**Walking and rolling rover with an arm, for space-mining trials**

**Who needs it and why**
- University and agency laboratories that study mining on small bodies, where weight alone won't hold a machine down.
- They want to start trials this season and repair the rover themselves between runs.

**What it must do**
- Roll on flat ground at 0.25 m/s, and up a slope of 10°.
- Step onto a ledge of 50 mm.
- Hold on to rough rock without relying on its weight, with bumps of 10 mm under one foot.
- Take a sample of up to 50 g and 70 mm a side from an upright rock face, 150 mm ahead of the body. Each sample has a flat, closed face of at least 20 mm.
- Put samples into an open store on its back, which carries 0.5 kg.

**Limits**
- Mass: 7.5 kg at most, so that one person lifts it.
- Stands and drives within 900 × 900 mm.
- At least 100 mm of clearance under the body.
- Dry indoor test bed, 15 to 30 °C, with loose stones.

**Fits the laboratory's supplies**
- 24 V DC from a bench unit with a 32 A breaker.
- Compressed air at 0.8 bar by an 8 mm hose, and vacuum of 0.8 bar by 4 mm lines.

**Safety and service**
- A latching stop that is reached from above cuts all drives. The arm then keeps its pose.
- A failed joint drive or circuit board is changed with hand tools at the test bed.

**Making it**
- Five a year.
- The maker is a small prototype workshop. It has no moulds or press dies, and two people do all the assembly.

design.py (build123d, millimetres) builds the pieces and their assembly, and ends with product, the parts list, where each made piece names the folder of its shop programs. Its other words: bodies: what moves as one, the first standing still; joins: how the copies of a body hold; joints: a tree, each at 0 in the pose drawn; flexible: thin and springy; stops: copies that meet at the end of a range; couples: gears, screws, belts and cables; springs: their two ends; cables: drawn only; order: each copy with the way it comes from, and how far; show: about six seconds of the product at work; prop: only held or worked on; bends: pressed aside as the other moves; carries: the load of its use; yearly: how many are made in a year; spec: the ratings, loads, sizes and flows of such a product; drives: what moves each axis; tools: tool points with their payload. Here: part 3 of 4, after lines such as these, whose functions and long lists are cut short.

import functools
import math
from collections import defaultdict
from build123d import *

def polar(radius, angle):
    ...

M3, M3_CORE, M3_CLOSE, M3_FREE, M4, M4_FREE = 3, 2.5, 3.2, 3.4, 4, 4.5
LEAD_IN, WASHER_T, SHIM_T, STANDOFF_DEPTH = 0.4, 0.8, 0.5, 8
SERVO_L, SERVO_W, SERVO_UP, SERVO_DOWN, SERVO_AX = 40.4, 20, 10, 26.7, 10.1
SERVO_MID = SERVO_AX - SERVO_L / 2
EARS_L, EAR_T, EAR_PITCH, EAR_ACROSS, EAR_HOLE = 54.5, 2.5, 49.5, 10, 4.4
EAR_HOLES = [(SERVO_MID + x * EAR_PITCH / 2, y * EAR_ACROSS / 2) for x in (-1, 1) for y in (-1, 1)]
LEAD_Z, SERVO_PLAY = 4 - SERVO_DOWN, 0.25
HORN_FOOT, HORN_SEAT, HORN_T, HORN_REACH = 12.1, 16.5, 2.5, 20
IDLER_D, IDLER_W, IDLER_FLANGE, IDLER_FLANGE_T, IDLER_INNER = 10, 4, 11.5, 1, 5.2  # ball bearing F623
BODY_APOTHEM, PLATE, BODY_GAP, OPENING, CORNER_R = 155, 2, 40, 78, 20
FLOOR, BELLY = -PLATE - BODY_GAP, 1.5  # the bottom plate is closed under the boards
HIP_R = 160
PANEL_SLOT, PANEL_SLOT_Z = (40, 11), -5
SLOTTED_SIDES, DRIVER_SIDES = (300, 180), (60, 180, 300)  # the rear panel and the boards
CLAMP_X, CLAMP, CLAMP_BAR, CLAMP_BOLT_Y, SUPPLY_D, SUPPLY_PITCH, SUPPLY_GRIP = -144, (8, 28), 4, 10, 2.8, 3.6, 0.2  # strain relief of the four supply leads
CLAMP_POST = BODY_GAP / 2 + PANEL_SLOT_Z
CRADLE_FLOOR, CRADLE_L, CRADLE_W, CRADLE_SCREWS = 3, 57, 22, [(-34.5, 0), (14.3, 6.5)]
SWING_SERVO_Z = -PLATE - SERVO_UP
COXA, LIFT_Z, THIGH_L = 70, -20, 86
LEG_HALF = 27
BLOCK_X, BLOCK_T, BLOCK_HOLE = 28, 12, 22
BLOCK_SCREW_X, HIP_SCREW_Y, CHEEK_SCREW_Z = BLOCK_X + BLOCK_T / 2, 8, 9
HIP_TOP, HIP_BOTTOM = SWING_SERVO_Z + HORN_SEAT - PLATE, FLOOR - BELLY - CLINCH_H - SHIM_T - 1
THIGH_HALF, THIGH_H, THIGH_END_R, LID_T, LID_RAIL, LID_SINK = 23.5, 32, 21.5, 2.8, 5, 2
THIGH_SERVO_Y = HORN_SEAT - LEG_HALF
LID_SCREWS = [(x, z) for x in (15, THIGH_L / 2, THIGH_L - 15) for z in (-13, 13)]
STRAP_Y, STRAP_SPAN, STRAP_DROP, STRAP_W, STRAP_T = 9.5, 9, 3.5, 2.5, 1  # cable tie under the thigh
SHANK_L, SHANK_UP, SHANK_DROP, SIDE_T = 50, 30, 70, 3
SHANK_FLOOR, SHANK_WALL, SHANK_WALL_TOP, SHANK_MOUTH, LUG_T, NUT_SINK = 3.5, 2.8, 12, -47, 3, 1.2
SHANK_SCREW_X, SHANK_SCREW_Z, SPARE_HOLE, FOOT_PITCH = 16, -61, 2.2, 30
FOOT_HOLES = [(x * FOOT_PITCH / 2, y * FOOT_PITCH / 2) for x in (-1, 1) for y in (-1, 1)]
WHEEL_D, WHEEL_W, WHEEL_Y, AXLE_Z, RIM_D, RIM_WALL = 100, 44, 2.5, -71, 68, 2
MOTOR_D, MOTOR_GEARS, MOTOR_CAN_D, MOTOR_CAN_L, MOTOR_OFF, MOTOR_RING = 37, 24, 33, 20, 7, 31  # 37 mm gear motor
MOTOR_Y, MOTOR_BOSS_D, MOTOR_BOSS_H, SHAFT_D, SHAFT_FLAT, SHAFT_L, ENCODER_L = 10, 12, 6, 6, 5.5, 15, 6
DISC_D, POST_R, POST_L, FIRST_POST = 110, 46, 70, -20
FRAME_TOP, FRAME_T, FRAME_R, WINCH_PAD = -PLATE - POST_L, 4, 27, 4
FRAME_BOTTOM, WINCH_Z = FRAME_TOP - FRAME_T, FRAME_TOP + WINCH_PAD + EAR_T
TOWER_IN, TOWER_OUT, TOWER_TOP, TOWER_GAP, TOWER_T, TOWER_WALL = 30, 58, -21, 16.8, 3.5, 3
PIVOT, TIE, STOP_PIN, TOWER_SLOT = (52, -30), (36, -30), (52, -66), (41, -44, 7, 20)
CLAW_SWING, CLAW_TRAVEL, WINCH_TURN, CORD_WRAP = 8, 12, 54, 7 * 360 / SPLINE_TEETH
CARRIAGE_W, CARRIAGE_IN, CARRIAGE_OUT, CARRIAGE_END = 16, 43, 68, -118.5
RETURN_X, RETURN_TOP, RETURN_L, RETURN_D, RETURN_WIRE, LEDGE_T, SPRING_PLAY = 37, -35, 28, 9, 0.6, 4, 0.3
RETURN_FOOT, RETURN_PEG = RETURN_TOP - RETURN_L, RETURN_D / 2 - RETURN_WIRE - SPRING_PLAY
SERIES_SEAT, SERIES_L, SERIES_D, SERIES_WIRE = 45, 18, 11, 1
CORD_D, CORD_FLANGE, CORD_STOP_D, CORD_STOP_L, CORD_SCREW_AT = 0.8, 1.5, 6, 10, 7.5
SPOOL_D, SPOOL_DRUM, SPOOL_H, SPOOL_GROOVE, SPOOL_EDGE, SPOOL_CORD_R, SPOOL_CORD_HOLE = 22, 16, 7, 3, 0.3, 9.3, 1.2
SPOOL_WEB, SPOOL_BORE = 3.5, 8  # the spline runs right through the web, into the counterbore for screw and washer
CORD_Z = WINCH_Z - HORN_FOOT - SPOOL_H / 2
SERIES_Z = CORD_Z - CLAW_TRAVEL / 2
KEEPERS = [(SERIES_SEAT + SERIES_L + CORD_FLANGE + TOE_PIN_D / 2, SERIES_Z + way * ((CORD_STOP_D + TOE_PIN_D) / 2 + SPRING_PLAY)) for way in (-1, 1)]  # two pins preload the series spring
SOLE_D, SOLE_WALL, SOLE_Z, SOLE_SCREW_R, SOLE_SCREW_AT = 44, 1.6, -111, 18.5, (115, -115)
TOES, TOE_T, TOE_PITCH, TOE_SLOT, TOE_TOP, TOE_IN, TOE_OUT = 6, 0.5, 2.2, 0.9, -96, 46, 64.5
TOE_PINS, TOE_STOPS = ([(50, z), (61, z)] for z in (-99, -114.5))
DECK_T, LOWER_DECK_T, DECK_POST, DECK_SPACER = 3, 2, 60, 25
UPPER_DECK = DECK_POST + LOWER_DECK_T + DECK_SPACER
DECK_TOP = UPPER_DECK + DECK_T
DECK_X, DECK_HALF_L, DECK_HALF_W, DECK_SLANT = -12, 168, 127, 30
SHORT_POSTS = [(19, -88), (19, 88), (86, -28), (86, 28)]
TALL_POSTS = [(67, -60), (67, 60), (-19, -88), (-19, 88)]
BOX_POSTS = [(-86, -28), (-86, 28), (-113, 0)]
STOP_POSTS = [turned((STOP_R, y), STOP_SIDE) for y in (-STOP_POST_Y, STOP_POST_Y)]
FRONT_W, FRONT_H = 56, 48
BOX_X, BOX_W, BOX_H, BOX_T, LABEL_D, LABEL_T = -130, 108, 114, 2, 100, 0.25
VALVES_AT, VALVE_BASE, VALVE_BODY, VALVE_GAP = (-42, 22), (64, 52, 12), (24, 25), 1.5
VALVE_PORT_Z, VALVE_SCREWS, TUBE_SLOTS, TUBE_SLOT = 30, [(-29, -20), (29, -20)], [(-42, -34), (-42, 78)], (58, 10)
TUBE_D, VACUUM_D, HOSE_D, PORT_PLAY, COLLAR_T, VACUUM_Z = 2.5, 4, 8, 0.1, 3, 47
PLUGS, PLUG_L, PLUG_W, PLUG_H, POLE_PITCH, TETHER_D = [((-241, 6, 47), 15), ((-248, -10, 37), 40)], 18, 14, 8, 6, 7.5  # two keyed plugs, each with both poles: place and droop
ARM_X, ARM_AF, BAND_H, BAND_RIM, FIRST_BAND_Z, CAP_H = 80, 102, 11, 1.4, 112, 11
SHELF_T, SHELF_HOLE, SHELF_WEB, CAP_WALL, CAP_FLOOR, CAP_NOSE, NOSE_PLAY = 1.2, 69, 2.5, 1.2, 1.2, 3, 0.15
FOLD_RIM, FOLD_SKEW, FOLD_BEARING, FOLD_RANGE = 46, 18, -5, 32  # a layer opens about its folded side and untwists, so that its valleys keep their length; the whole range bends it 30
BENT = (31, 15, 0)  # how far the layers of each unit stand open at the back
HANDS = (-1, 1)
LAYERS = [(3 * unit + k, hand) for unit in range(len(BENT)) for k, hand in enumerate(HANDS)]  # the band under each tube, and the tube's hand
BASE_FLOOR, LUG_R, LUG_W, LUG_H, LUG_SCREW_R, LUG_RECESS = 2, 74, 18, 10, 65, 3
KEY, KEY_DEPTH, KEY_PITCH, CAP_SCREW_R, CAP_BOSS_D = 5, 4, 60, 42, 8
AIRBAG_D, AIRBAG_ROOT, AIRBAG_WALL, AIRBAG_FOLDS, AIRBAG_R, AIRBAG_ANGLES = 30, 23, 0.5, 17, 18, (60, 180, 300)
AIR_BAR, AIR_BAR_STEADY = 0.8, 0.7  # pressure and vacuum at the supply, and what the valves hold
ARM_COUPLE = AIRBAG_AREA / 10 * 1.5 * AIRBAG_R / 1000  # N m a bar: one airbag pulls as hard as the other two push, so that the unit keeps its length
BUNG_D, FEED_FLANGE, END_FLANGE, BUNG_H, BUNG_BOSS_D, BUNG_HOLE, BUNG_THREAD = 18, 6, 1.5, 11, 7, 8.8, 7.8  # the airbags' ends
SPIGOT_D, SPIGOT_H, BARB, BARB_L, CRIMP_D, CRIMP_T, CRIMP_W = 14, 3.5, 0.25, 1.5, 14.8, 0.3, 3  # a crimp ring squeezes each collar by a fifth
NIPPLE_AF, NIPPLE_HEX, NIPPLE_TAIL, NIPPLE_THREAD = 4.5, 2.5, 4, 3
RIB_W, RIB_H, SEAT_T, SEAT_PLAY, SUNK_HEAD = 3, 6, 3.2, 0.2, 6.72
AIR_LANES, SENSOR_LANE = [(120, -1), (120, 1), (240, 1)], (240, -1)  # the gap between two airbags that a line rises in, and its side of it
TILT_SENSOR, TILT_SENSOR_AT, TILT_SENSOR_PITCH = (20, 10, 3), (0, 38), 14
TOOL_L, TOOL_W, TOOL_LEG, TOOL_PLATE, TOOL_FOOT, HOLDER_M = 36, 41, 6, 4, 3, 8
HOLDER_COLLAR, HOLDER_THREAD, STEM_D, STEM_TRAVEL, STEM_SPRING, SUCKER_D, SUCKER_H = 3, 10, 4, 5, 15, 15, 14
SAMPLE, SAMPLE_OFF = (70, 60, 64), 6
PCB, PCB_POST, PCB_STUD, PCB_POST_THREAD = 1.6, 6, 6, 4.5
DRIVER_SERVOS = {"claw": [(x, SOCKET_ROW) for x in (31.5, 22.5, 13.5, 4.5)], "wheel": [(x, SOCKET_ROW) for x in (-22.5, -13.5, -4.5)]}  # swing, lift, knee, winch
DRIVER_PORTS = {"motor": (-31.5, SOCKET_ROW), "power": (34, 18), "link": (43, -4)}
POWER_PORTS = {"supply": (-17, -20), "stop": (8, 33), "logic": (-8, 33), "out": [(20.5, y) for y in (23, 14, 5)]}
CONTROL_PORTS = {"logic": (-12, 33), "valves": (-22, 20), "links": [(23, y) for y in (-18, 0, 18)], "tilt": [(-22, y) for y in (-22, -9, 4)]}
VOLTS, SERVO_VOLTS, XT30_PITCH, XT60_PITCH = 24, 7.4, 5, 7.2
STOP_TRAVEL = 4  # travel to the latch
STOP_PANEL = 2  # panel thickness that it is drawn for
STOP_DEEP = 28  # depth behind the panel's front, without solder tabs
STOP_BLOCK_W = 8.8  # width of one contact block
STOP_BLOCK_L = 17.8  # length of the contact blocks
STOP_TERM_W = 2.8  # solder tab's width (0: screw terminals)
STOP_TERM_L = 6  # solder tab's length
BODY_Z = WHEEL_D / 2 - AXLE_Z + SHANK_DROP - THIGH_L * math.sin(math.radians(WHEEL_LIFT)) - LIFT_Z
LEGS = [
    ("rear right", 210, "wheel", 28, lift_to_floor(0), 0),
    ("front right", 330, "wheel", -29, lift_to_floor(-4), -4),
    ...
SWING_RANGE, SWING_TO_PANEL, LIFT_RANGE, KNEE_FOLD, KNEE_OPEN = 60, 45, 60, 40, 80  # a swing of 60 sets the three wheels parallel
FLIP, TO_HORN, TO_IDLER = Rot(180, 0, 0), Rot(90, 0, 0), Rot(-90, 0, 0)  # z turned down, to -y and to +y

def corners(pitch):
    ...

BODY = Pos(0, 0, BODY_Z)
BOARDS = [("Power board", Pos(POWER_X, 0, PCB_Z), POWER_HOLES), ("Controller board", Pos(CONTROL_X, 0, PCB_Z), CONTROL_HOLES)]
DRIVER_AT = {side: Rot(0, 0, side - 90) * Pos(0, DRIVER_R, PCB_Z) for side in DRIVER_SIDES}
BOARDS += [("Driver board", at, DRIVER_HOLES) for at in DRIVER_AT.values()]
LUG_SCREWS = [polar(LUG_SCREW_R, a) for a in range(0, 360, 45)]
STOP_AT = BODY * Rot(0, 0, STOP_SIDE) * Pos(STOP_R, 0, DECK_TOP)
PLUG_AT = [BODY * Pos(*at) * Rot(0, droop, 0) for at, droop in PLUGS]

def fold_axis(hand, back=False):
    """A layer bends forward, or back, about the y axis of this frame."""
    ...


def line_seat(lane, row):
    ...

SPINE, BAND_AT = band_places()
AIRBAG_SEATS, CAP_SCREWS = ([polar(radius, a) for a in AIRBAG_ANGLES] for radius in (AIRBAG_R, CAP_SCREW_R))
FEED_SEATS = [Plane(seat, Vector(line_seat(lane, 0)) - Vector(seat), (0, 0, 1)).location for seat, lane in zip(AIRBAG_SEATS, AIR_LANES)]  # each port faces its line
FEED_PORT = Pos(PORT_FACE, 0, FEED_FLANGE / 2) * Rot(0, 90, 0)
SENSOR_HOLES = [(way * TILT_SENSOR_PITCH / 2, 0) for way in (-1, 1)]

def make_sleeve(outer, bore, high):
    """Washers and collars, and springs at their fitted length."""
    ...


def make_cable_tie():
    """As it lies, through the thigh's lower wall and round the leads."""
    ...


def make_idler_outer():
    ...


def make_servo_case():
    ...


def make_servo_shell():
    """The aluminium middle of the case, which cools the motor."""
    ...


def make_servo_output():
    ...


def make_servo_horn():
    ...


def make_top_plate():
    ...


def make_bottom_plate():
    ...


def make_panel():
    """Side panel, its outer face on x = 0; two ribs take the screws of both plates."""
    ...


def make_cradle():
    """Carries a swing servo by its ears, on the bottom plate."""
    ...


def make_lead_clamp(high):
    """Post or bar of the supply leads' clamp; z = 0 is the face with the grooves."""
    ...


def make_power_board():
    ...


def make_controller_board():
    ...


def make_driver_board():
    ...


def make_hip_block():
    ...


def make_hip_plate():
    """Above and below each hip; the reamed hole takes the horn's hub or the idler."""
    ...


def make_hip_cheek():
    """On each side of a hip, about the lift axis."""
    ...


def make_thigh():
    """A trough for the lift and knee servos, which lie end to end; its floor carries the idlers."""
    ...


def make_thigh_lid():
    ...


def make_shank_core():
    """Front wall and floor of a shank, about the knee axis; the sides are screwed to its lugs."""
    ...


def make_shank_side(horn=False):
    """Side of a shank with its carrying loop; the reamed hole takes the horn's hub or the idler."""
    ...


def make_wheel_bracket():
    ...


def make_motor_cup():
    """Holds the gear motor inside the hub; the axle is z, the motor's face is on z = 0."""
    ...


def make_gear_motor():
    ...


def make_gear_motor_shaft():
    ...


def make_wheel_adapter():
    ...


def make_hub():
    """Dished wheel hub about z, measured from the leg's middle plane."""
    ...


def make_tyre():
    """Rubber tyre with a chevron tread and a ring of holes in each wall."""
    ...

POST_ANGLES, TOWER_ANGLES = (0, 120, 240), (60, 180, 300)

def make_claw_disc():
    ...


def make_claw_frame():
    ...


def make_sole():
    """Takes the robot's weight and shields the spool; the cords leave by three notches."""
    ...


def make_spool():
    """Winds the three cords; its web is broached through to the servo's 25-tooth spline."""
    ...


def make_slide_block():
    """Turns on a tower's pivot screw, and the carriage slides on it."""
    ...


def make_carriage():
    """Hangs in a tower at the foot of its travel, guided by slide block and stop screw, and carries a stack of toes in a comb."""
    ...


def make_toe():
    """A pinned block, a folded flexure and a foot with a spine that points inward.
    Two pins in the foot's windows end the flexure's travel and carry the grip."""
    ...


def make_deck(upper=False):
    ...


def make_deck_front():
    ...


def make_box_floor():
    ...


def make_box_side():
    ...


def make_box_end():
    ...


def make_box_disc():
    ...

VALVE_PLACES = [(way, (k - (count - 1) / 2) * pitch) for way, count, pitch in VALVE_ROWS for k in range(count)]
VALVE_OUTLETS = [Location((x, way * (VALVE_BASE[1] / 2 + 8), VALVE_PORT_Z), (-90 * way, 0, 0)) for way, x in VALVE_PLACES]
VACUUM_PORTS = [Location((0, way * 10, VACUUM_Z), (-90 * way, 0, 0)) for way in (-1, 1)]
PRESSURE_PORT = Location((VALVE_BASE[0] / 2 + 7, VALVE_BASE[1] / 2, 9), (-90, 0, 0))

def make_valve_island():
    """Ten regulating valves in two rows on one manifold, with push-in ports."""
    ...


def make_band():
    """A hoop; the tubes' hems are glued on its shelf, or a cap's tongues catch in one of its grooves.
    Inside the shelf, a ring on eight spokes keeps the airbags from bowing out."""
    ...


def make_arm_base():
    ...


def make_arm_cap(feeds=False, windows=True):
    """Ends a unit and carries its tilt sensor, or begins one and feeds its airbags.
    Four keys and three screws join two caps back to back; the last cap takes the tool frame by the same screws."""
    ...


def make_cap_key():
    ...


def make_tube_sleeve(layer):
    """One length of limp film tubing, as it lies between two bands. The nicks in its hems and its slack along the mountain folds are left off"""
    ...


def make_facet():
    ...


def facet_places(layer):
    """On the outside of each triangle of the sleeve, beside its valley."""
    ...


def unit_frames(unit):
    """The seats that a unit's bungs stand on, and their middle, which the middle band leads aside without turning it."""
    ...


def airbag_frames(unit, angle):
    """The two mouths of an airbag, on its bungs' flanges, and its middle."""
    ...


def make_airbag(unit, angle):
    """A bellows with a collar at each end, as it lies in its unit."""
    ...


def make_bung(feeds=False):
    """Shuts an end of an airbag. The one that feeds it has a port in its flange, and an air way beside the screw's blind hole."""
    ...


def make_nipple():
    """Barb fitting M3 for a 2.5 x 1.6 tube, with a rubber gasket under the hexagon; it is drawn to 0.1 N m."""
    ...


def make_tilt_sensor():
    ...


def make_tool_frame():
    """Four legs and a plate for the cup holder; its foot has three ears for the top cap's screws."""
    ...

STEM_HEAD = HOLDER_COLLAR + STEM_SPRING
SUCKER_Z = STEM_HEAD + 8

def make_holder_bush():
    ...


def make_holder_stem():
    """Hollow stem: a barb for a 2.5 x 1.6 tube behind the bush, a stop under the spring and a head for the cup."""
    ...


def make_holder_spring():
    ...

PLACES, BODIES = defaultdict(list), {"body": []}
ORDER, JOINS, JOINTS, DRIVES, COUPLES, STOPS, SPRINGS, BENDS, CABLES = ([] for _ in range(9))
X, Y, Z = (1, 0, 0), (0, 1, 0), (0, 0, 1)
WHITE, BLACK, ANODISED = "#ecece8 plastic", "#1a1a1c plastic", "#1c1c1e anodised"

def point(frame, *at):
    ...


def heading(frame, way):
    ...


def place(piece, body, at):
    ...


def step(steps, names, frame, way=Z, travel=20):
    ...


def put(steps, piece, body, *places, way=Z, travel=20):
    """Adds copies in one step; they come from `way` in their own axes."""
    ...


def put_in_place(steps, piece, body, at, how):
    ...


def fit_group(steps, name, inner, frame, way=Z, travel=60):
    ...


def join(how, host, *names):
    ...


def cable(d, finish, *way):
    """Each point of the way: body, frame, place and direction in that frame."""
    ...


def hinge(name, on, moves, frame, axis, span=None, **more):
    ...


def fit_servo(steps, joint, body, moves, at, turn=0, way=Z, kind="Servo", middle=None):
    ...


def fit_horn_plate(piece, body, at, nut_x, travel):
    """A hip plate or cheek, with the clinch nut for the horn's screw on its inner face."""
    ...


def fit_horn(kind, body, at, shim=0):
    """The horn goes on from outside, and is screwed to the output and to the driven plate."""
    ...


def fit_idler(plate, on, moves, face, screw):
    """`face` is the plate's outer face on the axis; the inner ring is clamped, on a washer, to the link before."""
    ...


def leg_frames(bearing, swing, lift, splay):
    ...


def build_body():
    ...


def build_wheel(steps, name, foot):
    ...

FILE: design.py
def build_claw(steps, name, foot):
    shank, winch, at, aside = f"{name} shank", f"{name} winch", foot * Rot(0, 0, FIRST_POST), []
    frame, = put(aside, "Claw frame", shank, at)
    servo = at * Pos(0, 0, WINCH_Z) * Rot(0, 180, 0)
    fit_servo(aside, winch, shank, winch, servo, way=(0, 0, -1), middle="Black servo shell")
    put(aside, "Tapping screw 3.5x9.5", shank, *[servo * Pos(x, y) * FLIP for x, y in EAR_HOLES], travel=50)
    put(aside, "Spool", winch, servo * Pos(0, 0, HORN_FOOT) * Rot(0, 0, -CORD_WRAP))
    put(aside, "Washer M3", winch, servo * Pos(0, 0, HORN_FOOT + SPOOL_WEB))
    put(aside, "Screw M3x6", winch, servo * Pos(0, 0, HORN_FOOT + SPOOL_WEB + SHIM_T))
    hinge(winch, shank, winch, at, Z, (0, WINCH_TURN))
    for k, angle in enumerate(TOWER_ANGLES, 1):
        tower, swing, claw, stack = at * Rot(0, 0, angle), f"{name} claw {k}", f"{name} carriage {k}", []
        pivot, bore, cheek = tower * Pos(PIVOT[0], 0, PIVOT[1]), tower * Pos(SERIES_SEAT, 0, SERIES_Z) * Rot(0, 90, 0), TOWER_GAP / 2 + TOWER_T
        carriage, = put(stack, "Carriage", claw, tower)
        put(stack, "Toe", claw, *[tower * Pos(0, (n - (TOES - 1) / 2) * TOE_PITCH + TOE_T / 2, 0) * TO_HORN for n in range(TOES)], way=X, travel=30)
        put(stack, "Series spring", claw, bore, travel=25)
        put(stack, "Cord stop", claw, bore * Pos(0, 0, SERIES_L))
        join("press", carriage, *put(stack, "Toe pin", claw, *[tower * Pos(x, CARRIAGE_W / 2, z) * TO_HORN for x, z in TOE_PINS + TOE_STOPS + KEEPERS]))
        put(stack, "Set screw M3x3", claw, bore * Pos(-M3 - CORD_D / 4, 0, SERIES_L + CORD_SCREW_AT) * Rot(0, -90, 0), travel=10)
        block, = put(stack, "Slide block", swing, pivot * TO_HORN)
        fit_group(aside, claw, stack, tower, X, 40)
        _, pin = put(aside, "Cap screw M3x30", shank, *[tower * Pos(x, cheek, z) * TO_IDLER for x, z in (PIVOT, STOP_PIN)], travel=35)
        put(aside, "Lock nut M3", shank, *[tower * Pos(x, -cheek, z) * TO_HORN for x, z in (PIVOT, STOP_PIN)], travel=10)
        put(aside, "Tapping screw 2.9x9.5", shank, tower * Pos(TIE[0], cheek, TIE[1]) * TO_IDLER)
        spring, = put(aside, "Return spring", shank, tower * Pos(RETURN_X, 0, RETURN_FOOT), way=(-1, 0, 0), travel=10)
        SPRINGS.append({"copy": spring, "from": [shank, point(tower, RETURN_X, 0, RETURN_TOP)], "to": [claw, point(tower, RETURN_X, 0, RETURN_FOOT)]})
        hinge(swing, shank, swing, pivot, Y, (0, CLAW_SWING))
        JOINTS.append({"name": claw, "type": "slide", "on": swing, "moves": claw, "at": point(pivot, 0, 0, 0), "axis": heading(tower, Z), "range": [0, CLAW_TRAVEL]})
        STOPS.extend({"joint": swing, "at": end, "between": [carriage, pin]} for end in (0, CLAW_SWING))
        STOPS.extend({"joint": claw, "at": end, "between": [carriage, block]} for end in (0, CLAW_TRAVEL))
        # A carriage follows the winch only until its spines catch; from there its series spring gives, pulling with 14 to 33 N
        COUPLES.append({"follows": swing, "drive": winch, "ratio": CLAW_SWING / WINCH_TURN, "cable": True})
        cable(CORD_D, "white plastic", (winch, tower, (*polar(SPOOL_CORD_R, CORD_WRAP), CORD_Z), (1, -0.1, 0)), (shank, tower, (SOLE_D / 2, 5, (CORD_Z + SERIES_Z) / 2), (1, -0.2, -0.2)),
              (swing, tower, (TOWER_IN, 3, (CORD_Z + SERIES_Z) / 2), (1, -0.2, -0.2)), (claw, tower, (CARRIAGE_IN - 2, 0, SERIES_Z), X), (claw, bore, (0, 0, SERIES_L + CORD_STOP_L), Z))
    put(aside, "Sole", shank, at * Pos(0, 0, SOLE_Z), way=(0, 0, -1), travel=45)
    put(aside, "Tapping screw 2.9x13", shank, *[at * Pos(*polar(SOLE_SCREW_R, a), FRAME_TOP) for a in SOLE_SCREW_AT], travel=60)
    posts = [at * Pos(*polar(POST_R, a)) for a in POST_ANGLES]
    put(steps, "Claw post", shank, *[p * Pos(0, 0, FRAME_TOP) for p in posts], way=(0, 0, -1))
    put(steps, "Washer M4", shank, *posts)
    put(steps, "Screw M4x10", shank, *[p * Pos(0, 0, WASHER_T) for p in posts])
    fit_group(steps, f"{name} claw frame", aside, at, (0, 0, -1), 70)
    put(steps, "Screw M4x10", shank, *[p * Pos(0, 0, FRAME_BOTTOM) * FLIP for p in posts], travel=45)


def wheel_foot(shank, swing):
    """The hubs of the two splayed wheel legs face each other."""
    return shank * Pos(0, 0, -SHANK_DROP) * Rot(0, 0, 180 if swing < 0 else 0)


def build_leg(name, bearing, kind, swing, lift, splay):
    corner, hip, thigh, shank = leg_frames(bearing, swing, lift, splay)
    on_hip, on_thigh, on_shank = (f"{name} {link}" for link in ("hip", "thigh", "shank"))
    tapping, lift_axis = "Tapping screw 2.9x9.5", hip * Pos(COXA, 0, LIFT_Z)
    ends = [way * (SWING_TO_PANEL if (bearing + 30 * way) % 360 in SLOTTED_SIDES else SWING_RANGE) - swing for way in (-1, 1)]
    hinge(f"{name} swing", "body", on_hip, hip, Z, ends)
    hinge(f"{name} lift", on_hip, on_thigh, thigh, (0, -1, 0), (-LIFT_RANGE - lift, LIFT_RANGE - lift))
    hinge(f"{name} knee", on_thigh, on_shank, shank, (0, -1, 0), (lift - splay - KNEE_FOLD, lift - splay + KNEE_OPEN))

    aside, below = [], hip * Pos(0, 0, HIP_BOTTOM) * FLIP
    put(aside, "White hip block" if kind == "wheel" else "Black hip block", on_hip, hip)
    plate, = put(aside, "Hip plate", on_hip, below)
    put(aside, tapping, on_hip, *[below * Pos(BLOCK_SCREW_X, y, PLATE) for y in (-HIP_SCREW_Y, HIP_SCREW_Y)])
    fit_group(ORDER, on_hip, aside, hip, X)
    fit_idler(plate, "body", on_hip, below * Pos(0, 0, PLATE), "Screw M3x8")
    fit_horn_plate("Hip plate", on_hip, hip * Pos(0, 0, HIP_TOP), HORN_REACH, 20)
    put(ORDER, tapping, on_hip, *[hip * Pos(BLOCK_SCREW_X, y, HIP_TOP + PLATE) for y in (-HIP_SCREW_Y, HIP_SCREW_Y)])
    fit_horn("Servo", on_hip, hip * Pos(0, 0, SWING_SERVO_Z))

    def screw_cheek(at):
        put(ORDER, tapping, on_hip, *[at * Pos(BLOCK_SCREW_X - COXA, y, PLATE) for y in (-CHEEK_SCREW_Z, CHEEK_SCREW_Z)], travel=12)

    idler_side, horn_side = (lift_axis * side * Pos(0, 0, LEG_HALF - PLATE) for side in (TO_IDLER, TO_HORN))
    cheek, = put(ORDER, "Hip cheek", on_hip, idler_side, travel=12)
    screw_cheek(idler_side)
    aside = []
    trough, = put(aside, "Thigh", on_thigh, thigh)
    join("press", trough, *put(aside, "Insert M3x6", on_thigh, *[thigh * Pos(x, THIGH_HALF, 0) * TO_IDLER for x in (0, THIGH_L)]))
    join("tie", trough, put_in_place(aside, "Cable tie", on_thigh, thigh * Pos(THIGH_L / 2, STRAP_Y), "tied"))
    lift_servo, knee_servo = thigh * Pos(0, THIGH_SERVO_Y, 0) * TO_HORN * Rot(0, 0, 180), thigh * Pos(THIGH_L, THIGH_SERVO_Y, 0) * TO_HORN
    lift_turn, knee_turn, knee_kind = -lift, splay - lift - 90, "Strong servo" if kind == "wheel" else "Servo"
    fit_servo(aside, f"{name} lift", on_thigh, on_hip, lift_servo, lift_turn, kind="Strong servo")
    fit_servo(aside, f"{name} knee", on_thigh, on_shank, knee_servo, knee_turn, kind=knee_kind)
    put(aside, "Tapping screw 3.5x9.5", on_thigh, *[at * Pos(x, y, EAR_T) for at in (lift_servo, knee_servo) for x, y in EAR_HOLES[:2]])
    put(aside, "Thigh lid", on_thigh, thigh, way=(0, -1, 0))
    put(aside, "Tapping screw 2.2x9.5", on_thigh, *[thigh * Pos(x, LID_SINK - THIGH_HALF, z) * TO_HORN for x, z in LID_SCREWS])
    fit_group(ORDER, on_thigh, aside, hip, X)
    fit_idler(cheek, on_thigh, on_hip, lift_axis * TO_IDLER * Pos(0, 0, LEG_HALF), "Screw M3x10")
    fit_horn_plate("Hip cheek", on_hip, horn_side, -HORN_REACH, 12)
    screw_cheek(horn_side)
    fit_horn("Strong servo", on_hip, lift_servo * Rot(0, 0, lift_turn))

    aside = []
    foot = wheel_foot(shank, swing) if kind == "wheel" else shank * Pos(0, 0, -SHANK_DROP)
    put(aside, "Shank core", on_shank, shank)
    if kind == "wheel":
        put(aside, "Wheel bracket", on_shank, foot, way=(0, 0, -1))
    else:
        nuts = []
        disc, = put(nuts, "Claw disc", on_shank, foot * Pos(0, 0, -PLATE))
        join("press", disc, *put(nuts, "Clinch nut", on_shank, *[foot * Pos(x, y, -PLATE) * FLIP for x, y in FOOT_HOLES]))
        fit_group(aside, f"{name} disc", nuts, foot, (0, 0, -1), 20)
    put(aside, "Screw M3x8", on_shank, *[foot * Pos(x, y, SHANK_FLOOR) for x, y in FOOT_HOLES], travel=90)

    def fit_side(steps, piece, turn):
        at = shank * Rot(0, 0, turn) * TO_HORN * Pos(0, 0, LEG_HALF - SIDE_T)
        side, = put(steps, piece, on_shank, at)
        if not turn:
            join("press", side, *put(steps, "Insert M3x3", on_shank, at * Pos(0, -HORN_REACH, SIDE_T)))
        bolts = [at * Pos(x, SHANK_SCREW_Z, 0) for x in (-SHANK_SCREW_X, SHANK_SCREW_X)]
        put(steps, "Washer M3", on_shank, *[b * Pos(0, 0, SIDE_T) for b in bolts])
        put(steps, "Cap screw M3x10", on_shank, *[b * Pos(0, 0, SIDE_T + SHIM_T) for b in bolts])
        nuts = [place("Nut M3", on_shank, b * Pos(0, 0, NUT_SINK - LUG_T) * FLIP) for b in bolts]
        steps.append({"put": nuts, "path": [[15 * v for v in heading(at, (0, 0, -1))], [70 * v for v in heading(shank, X)]]})  # in through the shank's mouth
        return side

    side = fit_side(aside, "Shank idler side", 180)
    (build_wheel if kind == "wheel" else build_claw)(aside, name, foot)
    fit_group(ORDER, on_shank, aside, shank, X, 70)
    fit_idler(side, on_thigh, on_shank, shank * TO_IDLER * Pos(0, 0, LEG_HALF), "Screw M3x10")
    fit_side(ORDER, "Shank horn side", 0)
    fit_horn(knee_kind, on_shank, knee_servo * Rot(0, 0, knee_turn), SHIM_T)


def on_washers(steps, piece, *places, travel=20):
    """Screws and nuts bear on acrylic through a washer."""
    put(steps, "Washer M3", "body", *places, travel=travel)
    put(steps, piece, "body", *[at * Pos(0, 0, SHIM_T) for at in places], travel=travel)


def build_decks():
    put(ORDER, "Lower deck", "body", BODY * Pos(0, 0, DECK_POST))
    on_washers(ORDER, "Screw M3x8", *[BODY * Pos(x, y, DECK_POST + LOWER_DECK_T) for x, y in SHORT_POSTS])
    put(ORDER, "Deck spacer", "body", *[BODY * Pos(x, y, DECK_POST + LOWER_DECK_T) for x, y in TALL_POSTS + STOP_POSTS + BOX_POSTS])
    aside, top = [], BODY * Pos(0, 0, DECK_TOP)
    upper, = put(aside, "Upper deck", "body", BODY * Pos(0, 0, UPPER_DECK))
    island = top * Pos(*VALVES_AT)
    collars = [place(piece, "body", island * at) for piece, ports in (("Outlet collar", VALVE_OUTLETS), ("Vacuum collar", VACUUM_PORTS)) for at in ports]
    step(aside, [place("Valve island", "body", island), *collars], island)
    put(aside, "Screw M3x20", "body", *[island * Pos(x, y, VALVE_BASE[2]) for x, y in VALVE_SCREWS], travel=45)
    on_washers(aside, "Lock nut M3", *[island * Pos(x, y, -DECK_T) * FLIP for x, y in VALVE_SCREWS])
    root = top * Pos(ARM_X, 0)
    feet = []
    base, = put(feet, "Arm base", "body", root)
    airbags = fit_airbags(feet, 0)
    fit_group(aside, "arm base", feet, root, travel=30)
    put(aside, "Screw M3x16", "body", *[root * Pos(x, y, LUG_H - LUG_RECESS) for k, (x, y) in enumerate(LUG_SCREWS) if k % 4], travel=30)
    put(aside, "Thumb screw", "body", *[root * Pos(x, y, LUG_H) for x, y in LUG_SCREWS[::4]], travel=30)
    on_washers(aside, "Lock nut M3", *[root * Pos(x, y, -DECK_T) * FLIP for x, y in LUG_SCREWS])
    barrel, head = step(aside, [place("Stop button body", "body", STOP_AT), place("Stop button head", "stop button", STOP_AT)], STOP_AT, travel=40)
    put(aside, "Stop button nut", "body", STOP_AT * Pos(0, 0, STOP_PANEL - DECK_T), way=(0, 0, -1), travel=40)
    put(aside, "Stop button contacts", "body", STOP_AT, way=(0, 0, -1))
    JOINTS.append({"name": "stop button", "type": "slide", "on": "body", "moves": "stop button", "at": point(STOP_AT, 0, 0, 0), "axis": [0, 0, -1], "range": [0, STOP_TRAVEL], "holds_by": [barrel, head]})
    fit_group(ORDER, "upper deck", aside, BODY)
    on_washers(ORDER, "Screw M3x10", *[top * Pos(x, y) for x, y in TALL_POSTS + STOP_POSTS], travel=30)
    front, = put(ORDER, "Deck front", "body", BODY * Pos(DECK_X + DECK_HALF_L, 0, DECK_POST + FRONT_H / 2) * Rot(0, 90, 0) * Rot(0, 0, 90))
    join("glue", front, upper)
    box, aside = top * Pos(BOX_X, 0), []
    floor, = put(aside, "Box floor", "body", box)
    walls = {a: box * Rot(0, 0, a) * Pos(0, BOX_T - BOX_W / 2, BOX_H / 2) * TO_HORN for a in (90, 270, 0, 180)}
    panes = {a: put(aside, "Box end" if a % 180 else "Box side", "body", at)[0] for a, at in walls.items()}
    join("glue", floor, *panes.values())
    for a in (0, 180):
        join("glue", panes[a], panes[90], panes[270])
    for a in (0, 180, 270):
        join("glue", panes[a], *put(aside, "Box disc", "body", walls[a] * Pos(0, 0, BOX_T)))
    fit_group(ORDER, "box", aside, BODY)
    on_washers(ORDER, "Screw M3x10", *[top * Pos(x, y, BOX_T) for x, y in BOX_POSTS], travel=BOX_H + 10)
    return base, airbags


BAND_BODIES = ["body", "arm 1", "arm 2", "arm 2", "arm 3", "arm 4", "arm 4", "arm 5", "arm 6"]
BAND_NAMES = ["Blue band", "Yellow band", "Cyan band", "Orange band", "Green band", "Orange band", "Yellow band", "Green band", "Orange band"]
AIRBAGS = [["Lower left airbag", "Lower back airbag", "Lower right airbag"], ["Middle left airbag", "Middle back airbag", "Middle right airbag"], 3 * ["Airbag"]]
FLOORS = [("body", BODY * Pos(ARM_X, 0, DECK_TOP)), *[(BAND_BODIES[k], BODY * BAND_AT[k] * Pos(0, 0, BAND_H / 2 + CAP_H)) for k in (2, 5, 8)]]
TOOL_AT = FLOORS[-1][1]
HOLDER_AT = TOOL_AT * Pos(0, 0, TOOL_L)
TILT_SENSORS = [at * FLIP * Pos(*TILT_SENSOR_AT, RIB_H) for _, at in FLOORS[1:]]
TUBES = [("Lower left-hand sleeve", "Pink facet", "#b23a72"), ("Lower right-hand sleeve", "Crimson facet", "#861c3c"), ("Middle left-hand sleeve", "Blue facet", "#3a4c9c"),
         ("Middle right-hand sleeve", "Lilac facet", "#8f9bd0"), ("Left-hand sleeve", "Navy facet", "#24244c"), ("Right-hand sleeve", "Navy facet", "#24244c")]


def end_seats(unit):
    return [BODY * unit_frames(unit)[2] * Pos(x, y) * FLIP for x, y in AIRBAG_SEATS]


def fit_airbags(steps, unit):
    """Each airbag is crimped on its two bungs and tried under water before it is screwed into its cap. It is an air spring between the unit's caps."""
    (under, _), (over, _) = FLOORS[unit:unit + 2]
    feed_seats, airbags = [BODY * unit_frames(unit)[0] * at for at in FEED_SEATS], []
    for piece, angle, feed, end in zip(AIRBAGS[unit], AIRBAG_ANGLES, feed_seats, end_seats(unit)):
        (low, _, high), aside = (BODY * at for at in airbag_frames(unit, angle)), []
        airbag, = put(aside, piece, under, low)
        for kind, body, at, flange in (("Feed bung", under, feed, FEED_FLANGE), ("End bung", over, end, END_FLANGE)):
            ring, = put(aside, "Crimp ring", body, at * Pos(0, 0, flange + (SPIGOT_H - CRIMP_W) / 2), way=(0, 0, -1), travel=10)
            bung, = put(aside, kind, body, at, way=(0, 0, -1), travel=15)
            if body == under:
                join("crimp", airbag, ring, bung)
        put(aside, "Nipple", under, feed * FEED_PORT, travel=10)
        fit_group(steps, airbag.lower(), aside, feed, travel=8)
        SPRINGS.append({"copy": airbag, "from": [under, point(low, 0, 0, 0)], "to": [over, point(high, 0, 0, 0)]})
        airbags.append(airbag)
    put(steps, "Sunk screw M3x10", under, *[at * FLIP * Pos(0, 0, SEAT_T - SEAT_PLAY) for at in feed_seats])
    return airbags


def build_layer(steps, layer, below):
    """A tube and the band above it. The tube opens at its back or at its front, and lengthens by doing both, up to one range in sum."""
    (k, _), (sleeve, facet, _), upper, aside = LAYERS[layer], TUBES[layer], layer % 2, []
    links, at = [BAND_BODIES[k], f"arm tube {layer + 1}", BAND_BODIES[k + 1]], BODY * BAND_AT[k]
    tube, = put(aside, sleeve, links[1], at)
    for seat in facet_places(layer):
        join("glue", tube, *put(aside, facet, links[1], at * seat, way=Y))
    fit_group(steps, links[1], aside, at, travel=30)
    band, = put(steps, BAND_NAMES[k + 1], links[2], BODY * BAND_AT[k + 1], travel=30)
    join("glue", tube, band)
    # The couple is 1.0 N m in steady use; the arm and its 50 g ask 0.74 at level reach, and the bellows' folds about 0.1.
    rated, peak = (round(ARM_COUPLE * bar * math.cos(math.radians(FOLD_SKEW)), 2) for bar in (AIR_BAR_STEADY, AIR_BAR))
    for n, back in enumerate((False, True) if upper else (True, False)):
        joint = "arm back bend" if back else "arm bend"
        hinge(f"{joint} {layer + 1}", links[n], links[n + 1], BODY * SPINE[k] * fold_axis(HANDS[upper], back), Y, [end - (0 if back else BENT[layer // 2]) for end in (0, FOLD_RANGE)], flexes=tube)
        DRIVES.append({"joint": f"{joint} {layer + 1}", "by": [below, tube, band][n:n + 2], "rated": rated, "peak": peak, "speed": 30, **({"with": f"{joint} {layer}"} if upper else {})})
    return band


def build_arm(floor, airbags):
    """Each unit is screwed onto the one below. Its tubes and bands, glued into one hose, go over its airbags and snap onto both caps;
    unsnapped at one end and folded toward the other, they lay bungs, nipples, sensor and screws open."""
    caps = iter(["Grey cap", "Blue cap", "Violet cap", "Slate cap", "Purple cap"])
    for unit, sensor in enumerate(TILT_SENSORS):
        (under, _), (body, face) = FLOORS[unit:unit + 2]
        hose = []
        first, = put(hose, BAND_NAMES[3 * unit], under, BODY * BAND_AT[3 * unit])
        middle = build_layer(hose, 2 * unit, first)
        band = build_layer(hose, 2 * unit + 1, middle)
        fit_group(ORDER, f"hose {unit + 1}", hose, face, travel=70)
        if BENT[unit]:  # it follows the airbags' bow
            low, high = (Plane(BODY * SPINE[3 * unit + k]) for k in (0, 2))
            ORDER[-1]["turn"] = {"at": point(Pos(low.intersect(high).position), 0, 0, 0), "axis": heading(Pos(), low.z_dir.cross(high.z_dir)), "angle": round(low.z_dir.get_angle(high.z_dir), 1)}
        join("snap", floor, first)
        BENDS.extend([airbag, middle] for airbag in airbags)
        aside, screws = [], [face * Pos(x, y) for x, y in CAP_SCREWS]
        cap, = put(aside, next(caps), body, face * FLIP)
        join("press", cap, *put(aside, "Insert M3x6", body, *screws))
        put(aside, "Tilt sensor", body, sensor)
        put(aside, "Tapping screw 2.2x6.5", body, *[sensor * Pos(x, y, PCB) for x, y in SENSOR_HOLES])
        fit_group(ORDER, f"end cap {unit + 1}", aside, face, travel=30)
        join("snap", band, cap)
        put(ORDER, "Sunk screw M3x10", body, *[at * FLIP * Pos(0, 0, SEAT_T - SEAT_PLAY) for at in end_seats(unit)])
        if unit + 1 < len(AIRBAGS):
            put(ORDER, "Cap key", body, *[face * Pos(x, y) for x, y in corners((KEY_PITCH, KEY_PITCH))])
            aside = []
            floor, = put(aside, next(caps), body, face)
            airbags = fit_airbags(aside, unit + 1)
            fit_group(ORDER, f"feed cap {unit + 1}", aside, face, travel=30)
            put(ORDER, "Screw M3x10", body, *[at * Pos(0, 0, RIB_H) for at in screws])
    aside = []
    put(aside, "Tool frame", body, TOOL_AT)
    bush, stem, spring = place("Holder bush", body, HOLDER_AT), place("Holder stem", "cup", HOLDER_AT), place("Holder spring", body, HOLDER_AT * Pos(0, 0, HOLDER_COLLAR))
    step(aside, [bush, stem, spring], HOLDER_AT, travel=30)
    put(aside, "Thin nut M8", body, HOLDER_AT * Pos(0, 0, -TOOL_PLATE) * FLIP, travel=40)
    join("press", stem, *put(aside, "Suction cup", "cup", HOLDER_AT * Pos(0, 0, SUCKER_Z)))
    fit_group(ORDER, "tool", aside, TOOL_AT, travel=20)
    put(ORDER, "Screw M3x8", body, *[at * Pos(0, 0, TOOL_FOOT) for at in screws])
    JOINTS.append({"name": "cup stem", "type": "slide", "on": body, "moves": "cup", "at": point(HOLDER_AT, 0, 0, 0), "axis": heading(HOLDER_AT, (0, 0, -1)), "range": [0, STEM_TRAVEL]})
    SPRINGS.append({"copy": spring, "from": [body, point(HOLDER_AT, 0, 0, HOLDER_COLLAR)], "to": ["cup", point(HOLDER_AT, 0, 0, STEM_HEAD)]})
    lip = BODY * SPINE[-1] * Pos(0, 0, BAND_H / 2 + CAP_H + TOOL_L + SUCKER_Z + SUCKER_H)
    put(ORDER, "Foam sample", "sample", lip * Pos(SAMPLE_OFF, 0))
    JOINTS.append({"name": "sample", "type": "slide", "on": "cup", "moves": "sample", "at": point(lip, 0, 0, 0), "axis": heading(lip, Z), "range": [0, 20], "loose": True})


build_body()
for leg in LEGS:
    build_leg(*leg)
build_arm(*build_decks())
put(ORDER, "Supply plug", "body", *PLUG_AT)


# ---------------------------------------------------------------- cables and air lines
LEAD_D, MOTOR_CABLE_D, ALONG_SERVO, LOOM_Z, PLUGGED = 2, 3, 12.6, -10, 11
BRANCH_D, SENSOR_LEAD_D = 3, 1.5
LOOP_R, LEG_LOOP, WINCH_LOOP, SENSOR_LOOPS, AIR_LOOP_X = 9, 26, 84, (22, 36, 68), -60  # slack for each joint's whole range lies in loops, which reach so far
BACK, DOWNWARD, RED = (-1, 0, 0), (0, 0, -1), "red plastic"
POWER_AT, CONTROL_AT = (BODY * at for _, at, _ in BOARDS[:2])


def socket(board, port, shift=(0, 0)):
    return board * Pos(port[0] + shift[0], port[1] + shift[1], PCB)


def plug_in(start, end, high=LOOM_Z):
    """The end of a way: from the point `start`, over the boards and down into a socket."""
    a, b = ((BODY.inverse() * at).position for at in (start, end))
    run = Vector(b.X - a.X, b.Y - a.Y)
    crest = b - run.normalized() * min(run.length / 2, high - b.Z - PLUGGED + 4)
    return [("body", BODY, (crest.X, crest.Y, high), tuple(run)), ("body", end, (0, 0, PLUGGED), DOWNWARD), ("body", end, (0, 0, 0), DOWNWARD)]


def slack_loop(frame, depth, hand=1):
    """A lead runs out along the frame's x, turns left, or right, and comes back."""
    return [("body", frame, (depth - LOOP_R, -hand * LOOP_R, 0), X), ("body", frame, (depth, 0, 0), (0, hand, 0)), ("body", frame, (depth - LOOP_R, hand * LOOP_R, 0), BACK)]


def jumper(d, finish, start, end, high=LOOM_Z):
    out = [(body, frame, at, tuple(-v for v in way)) for body, frame, at, way in plug_in(end, start, high)[::-1]]
    short = (start.position - end.position).length < 50
    cable(d, finish, *out[:2 if short else 3], *plug_in(start, end, high))


def wire_leg(name, bearing, kind, swing, lift, splay):
    corner, hip, thigh, shank = leg_frames(bearing, swing, lift, splay)
    on_hip, on_thigh, on_shank = (f"{name} {link}" for link in ("hip", "thigh", "shank"))
    hand = 1 if kind == "claw" else -1
    board = BODY * DRIVER_AT[(bearing + 30 * hand) % 360]
    sockets = [socket(board, port) for port in (*DRIVER_SERVOS[kind], DRIVER_PORTS["motor"])]
    lead_y = THIGH_SERVO_Y - LEAD_Z

    def along_servo(z, k, slack=0):
        """Past the swing servo to the socket; the slack for the swing lies behind the cradle."""
        passed = corner * Pos(SERVO_MID - CRADLE_L / 2 + 2, hand * ALONG_SERVO, z)
        loop = passed * Pos(-2 * LOOP_R, -hand * LOOP_R) * Rot(0, 0, -90 * hand)
        spare = [("body", loop, (0, hand * LOOP_R, 0), X), *slack_loop(loop, slack, -hand)] if slack else []
        return [("body", corner, (8, hand * ALONG_SERVO, z), BACK), ("body", passed, (0, 0, 0), BACK), *spare, *plug_in(loop * Pos(-LOOP_R, -hand * LOOP_R), sockets[k], LOOM_Z + 3 - k)]

    def through_hip(y, z, k):
        """Through the hip block and round the cradle."""
        round_cradle = polar(24, hand * max(32, hand * swing + 24))
        return [(on_hip, hip, (BLOCK_X + BLOCK_T, y, z), (-1, -0.1 * y, 0.6)), (on_hip, hip, (BLOCK_X + 1, 3 * hand, z), (-1, 0.7 * hand, 0)),
                *([("body", corner, (*round_cradle, z), (-0.8, 0.6 * hand, 0))] if hand * swing <= 0 else []), *along_servo(z, k, LEG_LOOP)]

    def under_thigh(y, sag, z, k):
        """Back along the thigh, through its cable tie, and in a slack loop under the lift joint."""
        below = -THIGH_H / 2 - 2
        return [(on_thigh, thigh, (THIGH_L - 12, y, below), BACK), (on_thigh, thigh, (12, y, below), BACK), (on_hip, hip, (COXA - 8, 2 * (y - STRAP_Y), LIFT_Z - sag), (-1, 0, 0.5)), *through_hip(1.5 * (y - STRAP_Y), z, k)]

    foot_z = SWING_SERVO_Z + LEAD_Z
    cable(LEAD_D, BLACK, ("body", corner, (SERVO_AX - 0.5, 0, foot_z), X), ("body", corner, (18, 0, foot_z), X), ("body", corner, (24, hand * ALONG_SERVO / 2, foot_z), (0, hand, 0)),
          ("body", corner, (18, hand * ALONG_SERVO, foot_z), BACK), *along_servo(foot_z + 2, 0))
    cable(LEAD_D, BLACK, (on_thigh, thigh, (0.5 - SERVO_AX, lead_y, 0), BACK), (on_thigh, thigh, (-THIGH_END_R + 2, lead_y, 2), (-1, -0.1, 0.5)), *through_hip(5, LIFT_Z + 4, 1))
    cable(LEAD_D, BLACK, (on_thigh, thigh, (THIGH_L + SERVO_AX - 0.5, lead_y, 0), X), (on_thigh, thigh, (THIGH_L + 15.5, lead_y, -7), DOWNWARD),
          (on_thigh, thigh, (THIGH_L + 9, lead_y, -THIGH_H / 2 - 2), (-1, 0, -0.3)), *under_thigh(lead_y, 28, LIFT_Z, 2))
    if kind == "wheel":
        side, motor_z = (1 if swing < 0 else -1), AXLE_Z + MOTOR_OFF - SHANK_DROP
        rear = MOTOR_GEARS + MOTOR_CAN_L + ENCODER_L - MOTOR_Y
        cable(MOTOR_CABLE_D, "black rubber", (on_shank, shank, (0, side * rear, motor_z), (0, side, 0)), (on_shank, shank, (-18, side * (rear + 13), motor_z + 6), (-1, 0, 0.5)),
              (on_shank, shank, (-44, side * 18, motor_z + 40), (0, -side, 1)), (on_shank, shank, (-38, -8, 4 - SHANK_DROP), (0.6, 0, 1)),
              (on_shank, shank, (-14, -8, 14 - SHANK_DROP), (1, 0, 0.2)), (on_shank, shank, (14, 2, -36), (0, 0.2, 1)), *under_thigh(STRAP_Y - 2, 34, LIFT_Z - 4, 3))
    else:
        foot = shank * Pos(0, 0, -SHANK_DROP)
        winch = foot * Rot(0, 0, FIRST_POST) * Pos(0, 0, WINCH_Z - LEAD_Z)
        hatch, (side, finish) = corner * Pos(OPENING - 6 - HIP_R, 12 + LOOP_R, 3) * Rot(0, 0, 180), (-1, WHITE) if splay else (1, BLACK)
        cable(LEAD_D, finish, (on_shank, winch, (0.5 - SERVO_AX, 0, 0), BACK), (on_shank, winch, (-21, 3 * side, 15), (-0.2, 0.2 * side, 1)), (on_shank, foot, (-40, 12 * side, -12), (-1, 0.5 * side, 0.1)),
              (on_shank, foot, (-54, 32 * side, 4), (0, 0.5 * side, 1)), (on_shank, shank, (-52, 44 * side, -25), (-0.2, 0, 1)), (on_hip, hip, (48, 30 * side, 30), (-1, -0.3 * side, 0.1)),
              ("body", corner, (-55, 6 + 8 * side, 16), (-1, 0, -0.1)), ("body", hatch, (0, LOOP_R, 0), X), *slack_loop(hatch, WINCH_LOOP, -1), *plug_in(hatch * Pos(WINCH_LOOP, -LOOP_R), sockets[3], LOOM_Z - 2))

def wire_body():
    drivers = [BODY * at for at in DRIVER_AT.values()]
    for k, (driver, outlet) in enumerate(zip(drivers, POWER_PORTS["out"])):
        for way, finish in ((-1, RED), (1, BLACK)):
            jumper(BRANCH_D, finish, socket(POWER_AT, outlet, (way * XT30_PITCH / 2, 0)), socket(driver, DRIVER_PORTS["power"], (0, -way * XT30_PITCH / 2)), LOOM_Z + way * 1.5)
        jumper(2.5, "orange plastic", socket(CONTROL_AT, CONTROL_PORTS["links"][2 - k]), socket(driver, DRIVER_PORTS["link"]), LOOM_Z + 4)
    jumper(2, "yellow plastic", socket(POWER_AT, POWER_PORTS["logic"]), socket(CONTROL_AT, CONTROL_PORTS["logic"]), LOOM_Z + 8)
    for way in (-1, 1):
        tab = STOP_AT * Pos(-STOP_BLOCK_W / 2, way * (STOP_BLOCK_L / 2 - 0.8 * STOP_TERM_W), -STOP_DEEP - STOP_TERM_L)
        cable(1.5, RED, ("body", tab, (0, 0, 0), DOWNWARD), ("body", tab, (-24, 8, -40), (-1, 0.4, -0.6)), *plug_in(tab, socket(POWER_AT, POWER_PORTS["stop"], (way * 1.25, 0)), LOOM_Z + 8))
    slot, fork, crimp = (-BODY_APOTHEM, FLOOR + BODY_GAP / 2 + PANEL_SLOT_Z), (-276, 0, 26), (2, PLUG_L / 2)
    for plug, way, colour, sag in zip(PLUG_AT, (1, -1), ("#8c1420 plastic", "#7a6a48 plastic"), ((-204, 12), (-208, -2))):
        for pole, finish in ((1, colour), (-1, BLACK)):
            y, pin = (way + pole / 2) * SUPPLY_PITCH, pole * POLE_PITCH / 2
            clamped = (CLAMP_X + CLAMP[0] / 2 + 1, y, slot[1])
            cable(SUPPLY_D, RED if pole > 0 else BLACK, *[("body", plug, (-x, pin, 0), BACK) for x in crimp], ("body", BODY * Pos(*fork), (-way * SUPPLY_D / 2, pole * SUPPLY_D / 2, 0), DOWNWARD))
            cable(SUPPLY_D, finish, *[("body", plug, (x, pin, 0), X) for x in crimp],
                  ("body", BODY, (sag[0], y, sag[1]), (1, 0, -1.3)), ("body", BODY, (slot[0] - 4, y, slot[1]), X), ("body", BODY, clamped, X), ("body", BODY, (-103, y - 8, LOOM_Z + 2), (1, -0.3, 0)),
                  *plug_in(BODY * Pos(*clamped), socket(POWER_AT, POWER_PORTS["supply"], (pole * XT60_PITCH / 2, way * SUPPLY_D / 2)), LOOM_Z + 4 + 1.5 * pole))
    cable(TETHER_D, "black rubber", ("body", BODY, fork, DOWNWARD), *on_body((-273, 0, -14), (-282, 0, -70), (-296, 0, -125), end=(-340, 0, TETHER_D / 2 - BODY_Z)))


def on_body(*points, end):
    """A free run through points of the body's frame, which ends on the floor."""
    way = [Vector(p) for p in (*points, end)]
    headings = [way[min(k + 1, len(way) - 1)] - way[max(k - 1, 0)] for k in range(len(way))]
    headings[-1] = Vector(headings[-1].X, headings[-1].Y)
    return [("body", BODY, tuple(p), tuple(h)) for p, h in zip(way, headings)]


def up_the_arm(seats):
    """A line's way from the lower deck through one seat in each floor. It slides in them, and its slack lies in a loop under the deck."""
    way = [("body", BODY * Pos(ARM_X, 0, DECK_POST), tuple(Vector(seats[0]) * 0.6), Z)]
    for unit, ((body, floor), seat) in enumerate(zip(FLOORS, seats)):
        if unit:
            way.append((BAND_BODIES[3 * unit - 2], BODY * unit_frames(unit - 1)[1], (*seat, 0), Z))
        way.append((body, floor, (*seat, -CAP_FLOOR), Z))
    return way


def pipe_arm():
    island, lines = BODY * Pos(*VALVES_AT, DECK_TOP), []
    # One line to each airbag's nipple: it moves one seat inward in each unit that it passes. The middle one goes on to the cup, and gives with its stem.
    for lane, seat in zip(AIR_LANES[::-1], FEED_SEATS[::-1]):
        for unit, (body, _) in enumerate(FLOORS[:-1]):
            nipple = BODY * unit_frames(unit)[0] * seat * FEED_PORT
            lines.append([*up_the_arm([line_seat(lane, row) for row in range(unit, -1, -1)]), *[(body, nipple, (0, 0, NIPPLE_HEX + z), DOWNWARD) for z in (NIPPLE_TAIL, 0.5)]])
    lines.insert(len(BENT), [*up_the_arm(len(FLOORS) * [(0, 0)]), ("cup", HOLDER_AT, (0, 0, -HOLDER_THREAD - 7), Z)])
    for k, (line, outlet, (side, x)) in enumerate(zip(lines, VALVE_OUTLETS, VALVE_PLACES)):
        at, slot, y = island * outlet, (VALVES_AT[0] + x, TUBE_SLOTS[side > 0][1]), 4 * k - 56 if side < 0 else 4 * k + 14
        cable(TUBE_D, WHITE, ("body", at, (0, 0, -4), Z), ("body", at, (0, 0, 6), Z), ("body", BODY, (*slot, DECK_TOP + 8), DOWNWARD), ("body", BODY, (*slot, DECK_POST - 2), DOWNWARD),
              ("body", BODY, (0.3 * x + AIR_LOOP_X, (slot[1] + y) / 2, 20), DOWNWARD), ("body", BODY, (0.4 * x - 16, y, -0.1 * x), X), ("body", BODY, (40 + 1.5 * k, 0.55 * y, 20), (1, -y / 80, 1)), *line)
    for unit, (sensor, port, depth) in enumerate(zip(TILT_SENSORS, CONTROL_PORTS["tilt"], SENSOR_LOOPS)):
        start, (body, face), seats = socket(CONTROL_AT, port), FLOORS[unit + 1], [line_seat(SENSOR_LANE, row) for row in (*range(unit, -1, -1), 0)]
        loop = start * Pos(0, -LOOP_R, 40 + 3 * unit) * Rot(0, 0, 180)
        cable(SENSOR_LEAD_D, WHITE, ("body", start, (0, 0, 0), Z), ("body", start, (0, 0, 2 * PLUGGED), Z), *slack_loop(loop, depth), ("body", BODY, (48, 3 * unit - 22, 22), (1, 0.2, 0.7)),
              *up_the_arm(seats)[:-1], (body, face, (*seats[-1], -CAP_H - BAND_H / 2), Z), (body, sensor, (-2, -4, (PCB + TILT_SENSOR[2]) / 2), Y))
    drop = (TUBE_SLOTS[0][0] + 13, TUBE_SLOTS[0][1])
    cable(3, BLACK, ("body", island, (13, -VALVE_BASE[1] / 2, 8), (0, -1, 0)), ("body", BODY, (*drop, DECK_TOP - 2), DOWNWARD), ("body", BODY, (*drop, DECK_POST - 2), DOWNWARD),
          *plug_in(BODY * Pos(*drop), socket(CONTROL_AT, CONTROL_PORTS["valves"]), 14))
    cable(HOSE_D, WHITE, ("body", island * PRESSURE_PORT, (0, 0, -10), Z), ("body", island * PRESSURE_PORT, (0, 0, 4), Z), ("body", BODY, (14, 82, 116), (1, 0, 1)),
          *on_body((30, 46, 139), (3, 8, 139), (-5, -30, 133), (1, -90, 106), (-10, -126, 96), (-44, -154, 79), (-76, -215, 51), (-105, -270, 24), (-136, -320, 3), (-178, -345, -17), (-215, -362, -36), (-265, -378, -80), (-295, -386, -140), end=(-345, -395, 4 - BODY_Z)))
    for port, run in zip(VACUUM_PORTS, ([(-50, -30, 136), (-80, -72, 108), (-150, -82, 102), (-230, -76, 92), (-320, -70, 58), (-380, -70, -80)], [(-50, 68, 134), (-100, 84, 104), (-200, 70, 72), (-340, 60, 56), (-430, 55, -70)])):
        cable(VACUUM_D, "clear", ("body", island * port, (0, 0, -4), Z), ("body", island * port, (0, 0, 8), Z), *on_body(*run, end=(run[-1][0] - 60, run[-1][1], 2 - BODY_Z)))


for leg in LEGS:
    wire_leg(*leg)
wire_body()
pipe_arm()

if __name__ == "__main__":
    def copies(piece, solid):
        return [at * solid for at in PLACES[piece]]

    band, cap, feed_cap, facet, block = make_band(), make_arm_cap(), make_arm_cap(feeds=True), make_facet(), make_hip_block()
    case, shell, output, horn = make_servo_case(), make_servo_shell(), make_servo_output(), make_servo_horn()
    assembly = Compound(children=[
        *copies("Bottom plate", make_bottom_plate()),  # Bottom plate
        *copies("Top plate", make_top_plate()),  # Top plate
        *copies("Slotted panel", make_panel()),  # Slotted panel
        *copies("Cradle", make_cradle()),  # Cradle
        *copies("Lead clamp post", make_lead_clamp(CLAMP_POST)),  # Lead clamp post
        *copies("Lead clamp bar", make_lead_clamp(CLAMP_BAR)),  # Lead clamp bar
        *copies("Power board", make_power_board()),  # Power board
        *copies("Controller board", make_controller_board()),  # Controller board
        *copies("Driver board", make_driver_board()),  # Driver board
        *copies("White hip block", block),  # White hip block
        *copies("Black hip block", block),  # Black hip block
        *copies("Hip plate", make_hip_plate()),  # Hip plate
        *copies("Hip cheek", make_hip_cheek()),  # Hip cheek
        *copies("Thigh", make_thigh()),  # Thigh
        *copies("Thigh lid", make_thigh_lid()),  # Thigh lid
        *copies("Shank core", make_shank_core()),  # Shank core
        *copies("Shank idler side", make_shank_side()),  # Shank idler side
        *copies("Shank horn side", make_shank_side(horn=True)),  # Shank horn side
        *copies("Wheel bracket", make_wheel_bracket()),  # Wheel bracket
        *copies("Motor cup", make_motor_cup()),  # Motor cup
        *copies("Hub", make_hub()),  # Hub
        *copies("Claw disc", make_claw_disc()),  # Claw disc
        *copies("Claw frame", make_claw_frame()),  # Claw frame
        *copies("Sole", make_sole()),  # Sole
        *copies("Spool", make_spool()),  # Spool
        *copies("Carriage", make_carriage()),  # Carriage
        *copies("Slide block", make_slide_block()),  # Slide block
        *copies("Toe", make_toe()),  # Toe
        *copies("Return spring", make_sleeve(RETURN_D, RETURN_D - 2 * RETURN_WIRE, RETURN_L)),  # Return spring
        *copies("Series spring", make_sleeve(SERIES_D, SERIES_D - 2 * SERIES_WIRE, SERIES_L)),  # Series spring
        *copies("Lower deck", make_deck()),  # Lower deck
        *copies("Upper deck", make_deck(upper=True)),  # Upper deck
        *copies("Deck front", make_deck_front()),  # Deck front
        *copies("Box floor", make_box_floor()),  # Box floor
        *copies("Box side", make_box_side()),  # Box side
        *copies("Box end", make_box_end()),  # Box end
        *copies("Box disc", make_box_disc()),  # Box disc
        *copies("Arm base", make_arm_base()),  # Arm base
        *copies("Blue band", band),  # Blue band
        *copies("Yellow band", band),  # Yellow band
        *copies("Cyan band", band),  # Cyan band
        *copies("Orange band", band),  # Orange band
        *copies("Green band", band),  # Green band
        *copies("Grey cap", cap),  # Grey cap
        *copies("Violet cap", cap),  # Violet cap
        *copies("Purple cap", make_arm_cap(windows=False)),  # Purple cap
        *copies("Blue cap", feed_cap),  # Blue cap
        *copies("Slate cap", feed_cap),  # Slate cap
        *copies("Cap key", make_cap_key()),  # Cap key
        *copies("Pink facet", facet),  # Pink facet
        *copies("Crimson facet", facet),  # Crimson facet
        *copies("Blue facet", facet),  # Blue facet
        *copies("Lilac facet", facet),  # Lilac facet
        *copies("Navy facet", facet),  # Navy facet
        *copies("Feed bung", make_bung(feeds=True)),  # Feed bung
        *copies("End bung", make_bung()),  # End bung
        *copies("Tool frame", make_tool_frame()),  # Tool frame
        *copies("Servo case", case),  # Servo case
        *copies("Servo shell", shell),  # Servo shell
        *copies("Black servo shell", shell),  # Black servo shell
        *copies("Servo output", output),  # Servo output
        *copies("Servo horn", horn),  # Servo horn
        *copies("Strong servo case", case),  # Strong servo case
        *copies("Strong servo shell", shell),  # Strong servo shell
        *copies("Strong servo output", output),  # Strong servo output
        *copies("Strong servo horn", horn),  # Strong servo horn
        *copies("Idler outer ring", make_idler_outer()),  # Idler outer ring
        *copies("Idler inner ring", make_sleeve(IDLER_INNER, M3, IDLER_W)),  # Idler inner ring
        *copies("Gear motor", make_gear_motor()),  # Gear motor
        *copies("Gear motor shaft", make_gear_motor_shaft()),  # Gear motor shaft
        *copies("Wheel adapter", make_wheel_adapter()),  # Wheel adapter
        *copies("Tyre", make_tyre()),  # Tyre
        *copies("Valve island", make_valve_island()),  # Valve island
        *copies("Outlet collar", make_sleeve(9, TUBE_D + PORT_PLAY, COLLAR_T)),  # Outlet collar
        *copies("Vacuum collar", make_sleeve(9, VACUUM_D + PORT_PLAY, COLLAR_T)),  # Vacuum collar
        *copies("Lower left airbag", make_airbag(0, AIRBAG_ANGLES[0])),  # Lower left airbag
        *copies("Lower back airbag", make_airbag(0, AIRBAG_ANGLES[1])),  # Lower back airbag
        *copies("Lower right airbag", make_airbag(0, AIRBAG_ANGLES[2])),  # Lower right airbag
        *copies("Middle left airbag", make_airbag(1, AIRBAG_ANGLES[0])),  # Middle left airbag
        *copies("Middle back airbag", make_airbag(1, AIRBAG_ANGLES[1])),  # Middle back airbag
        *copies("Middle right airbag", make_airbag(1, AIRBAG_ANGLES[2])),  # Middle right airbag
        *copies("Airbag", make_airbag(2, AIRBAG_ANGLES[0])),  # Airbag
        *copies("Lower left-hand sleeve", make_tube_sleeve(0)),  # Lower left-hand sleeve
        *copies("Lower right-hand sleeve", make_tube_sleeve(1)),  # Lower right-hand sleeve
        *copies("Middle left-hand sleeve", make_tube_sleeve(2)),  # Middle left-hand sleeve
        *copies("Middle right-hand sleeve", make_tube_sleeve(3)),  # Middle right-hand sleeve
        *copies("Left-hand sleeve", make_tube_sleeve(4)),  # Left-hand sleeve
        *copies("Right-hand sleeve", make_tube_sleeve(5)),  # Right-hand sleeve
        *copies("Crimp ring", make_sleeve(CRIMP_D + 2 * CRIMP_T, CRIMP_D, CRIMP_W)),  # Crimp ring
        *copies("Nipple", make_nipple()),  # Nipple
        *copies("Tilt sensor", make_tilt_sensor()),  # Tilt sensor
        *copies("Cable tie", make_cable_tie()),  # Cable tie
        *copies("Holder bush", make_holder_bush()),  # Holder bush
        *copies("Holder stem", make_holder_stem()),  # Holder stem
        *copies("Holder spring", make_holder_spring()),  # Holder spring
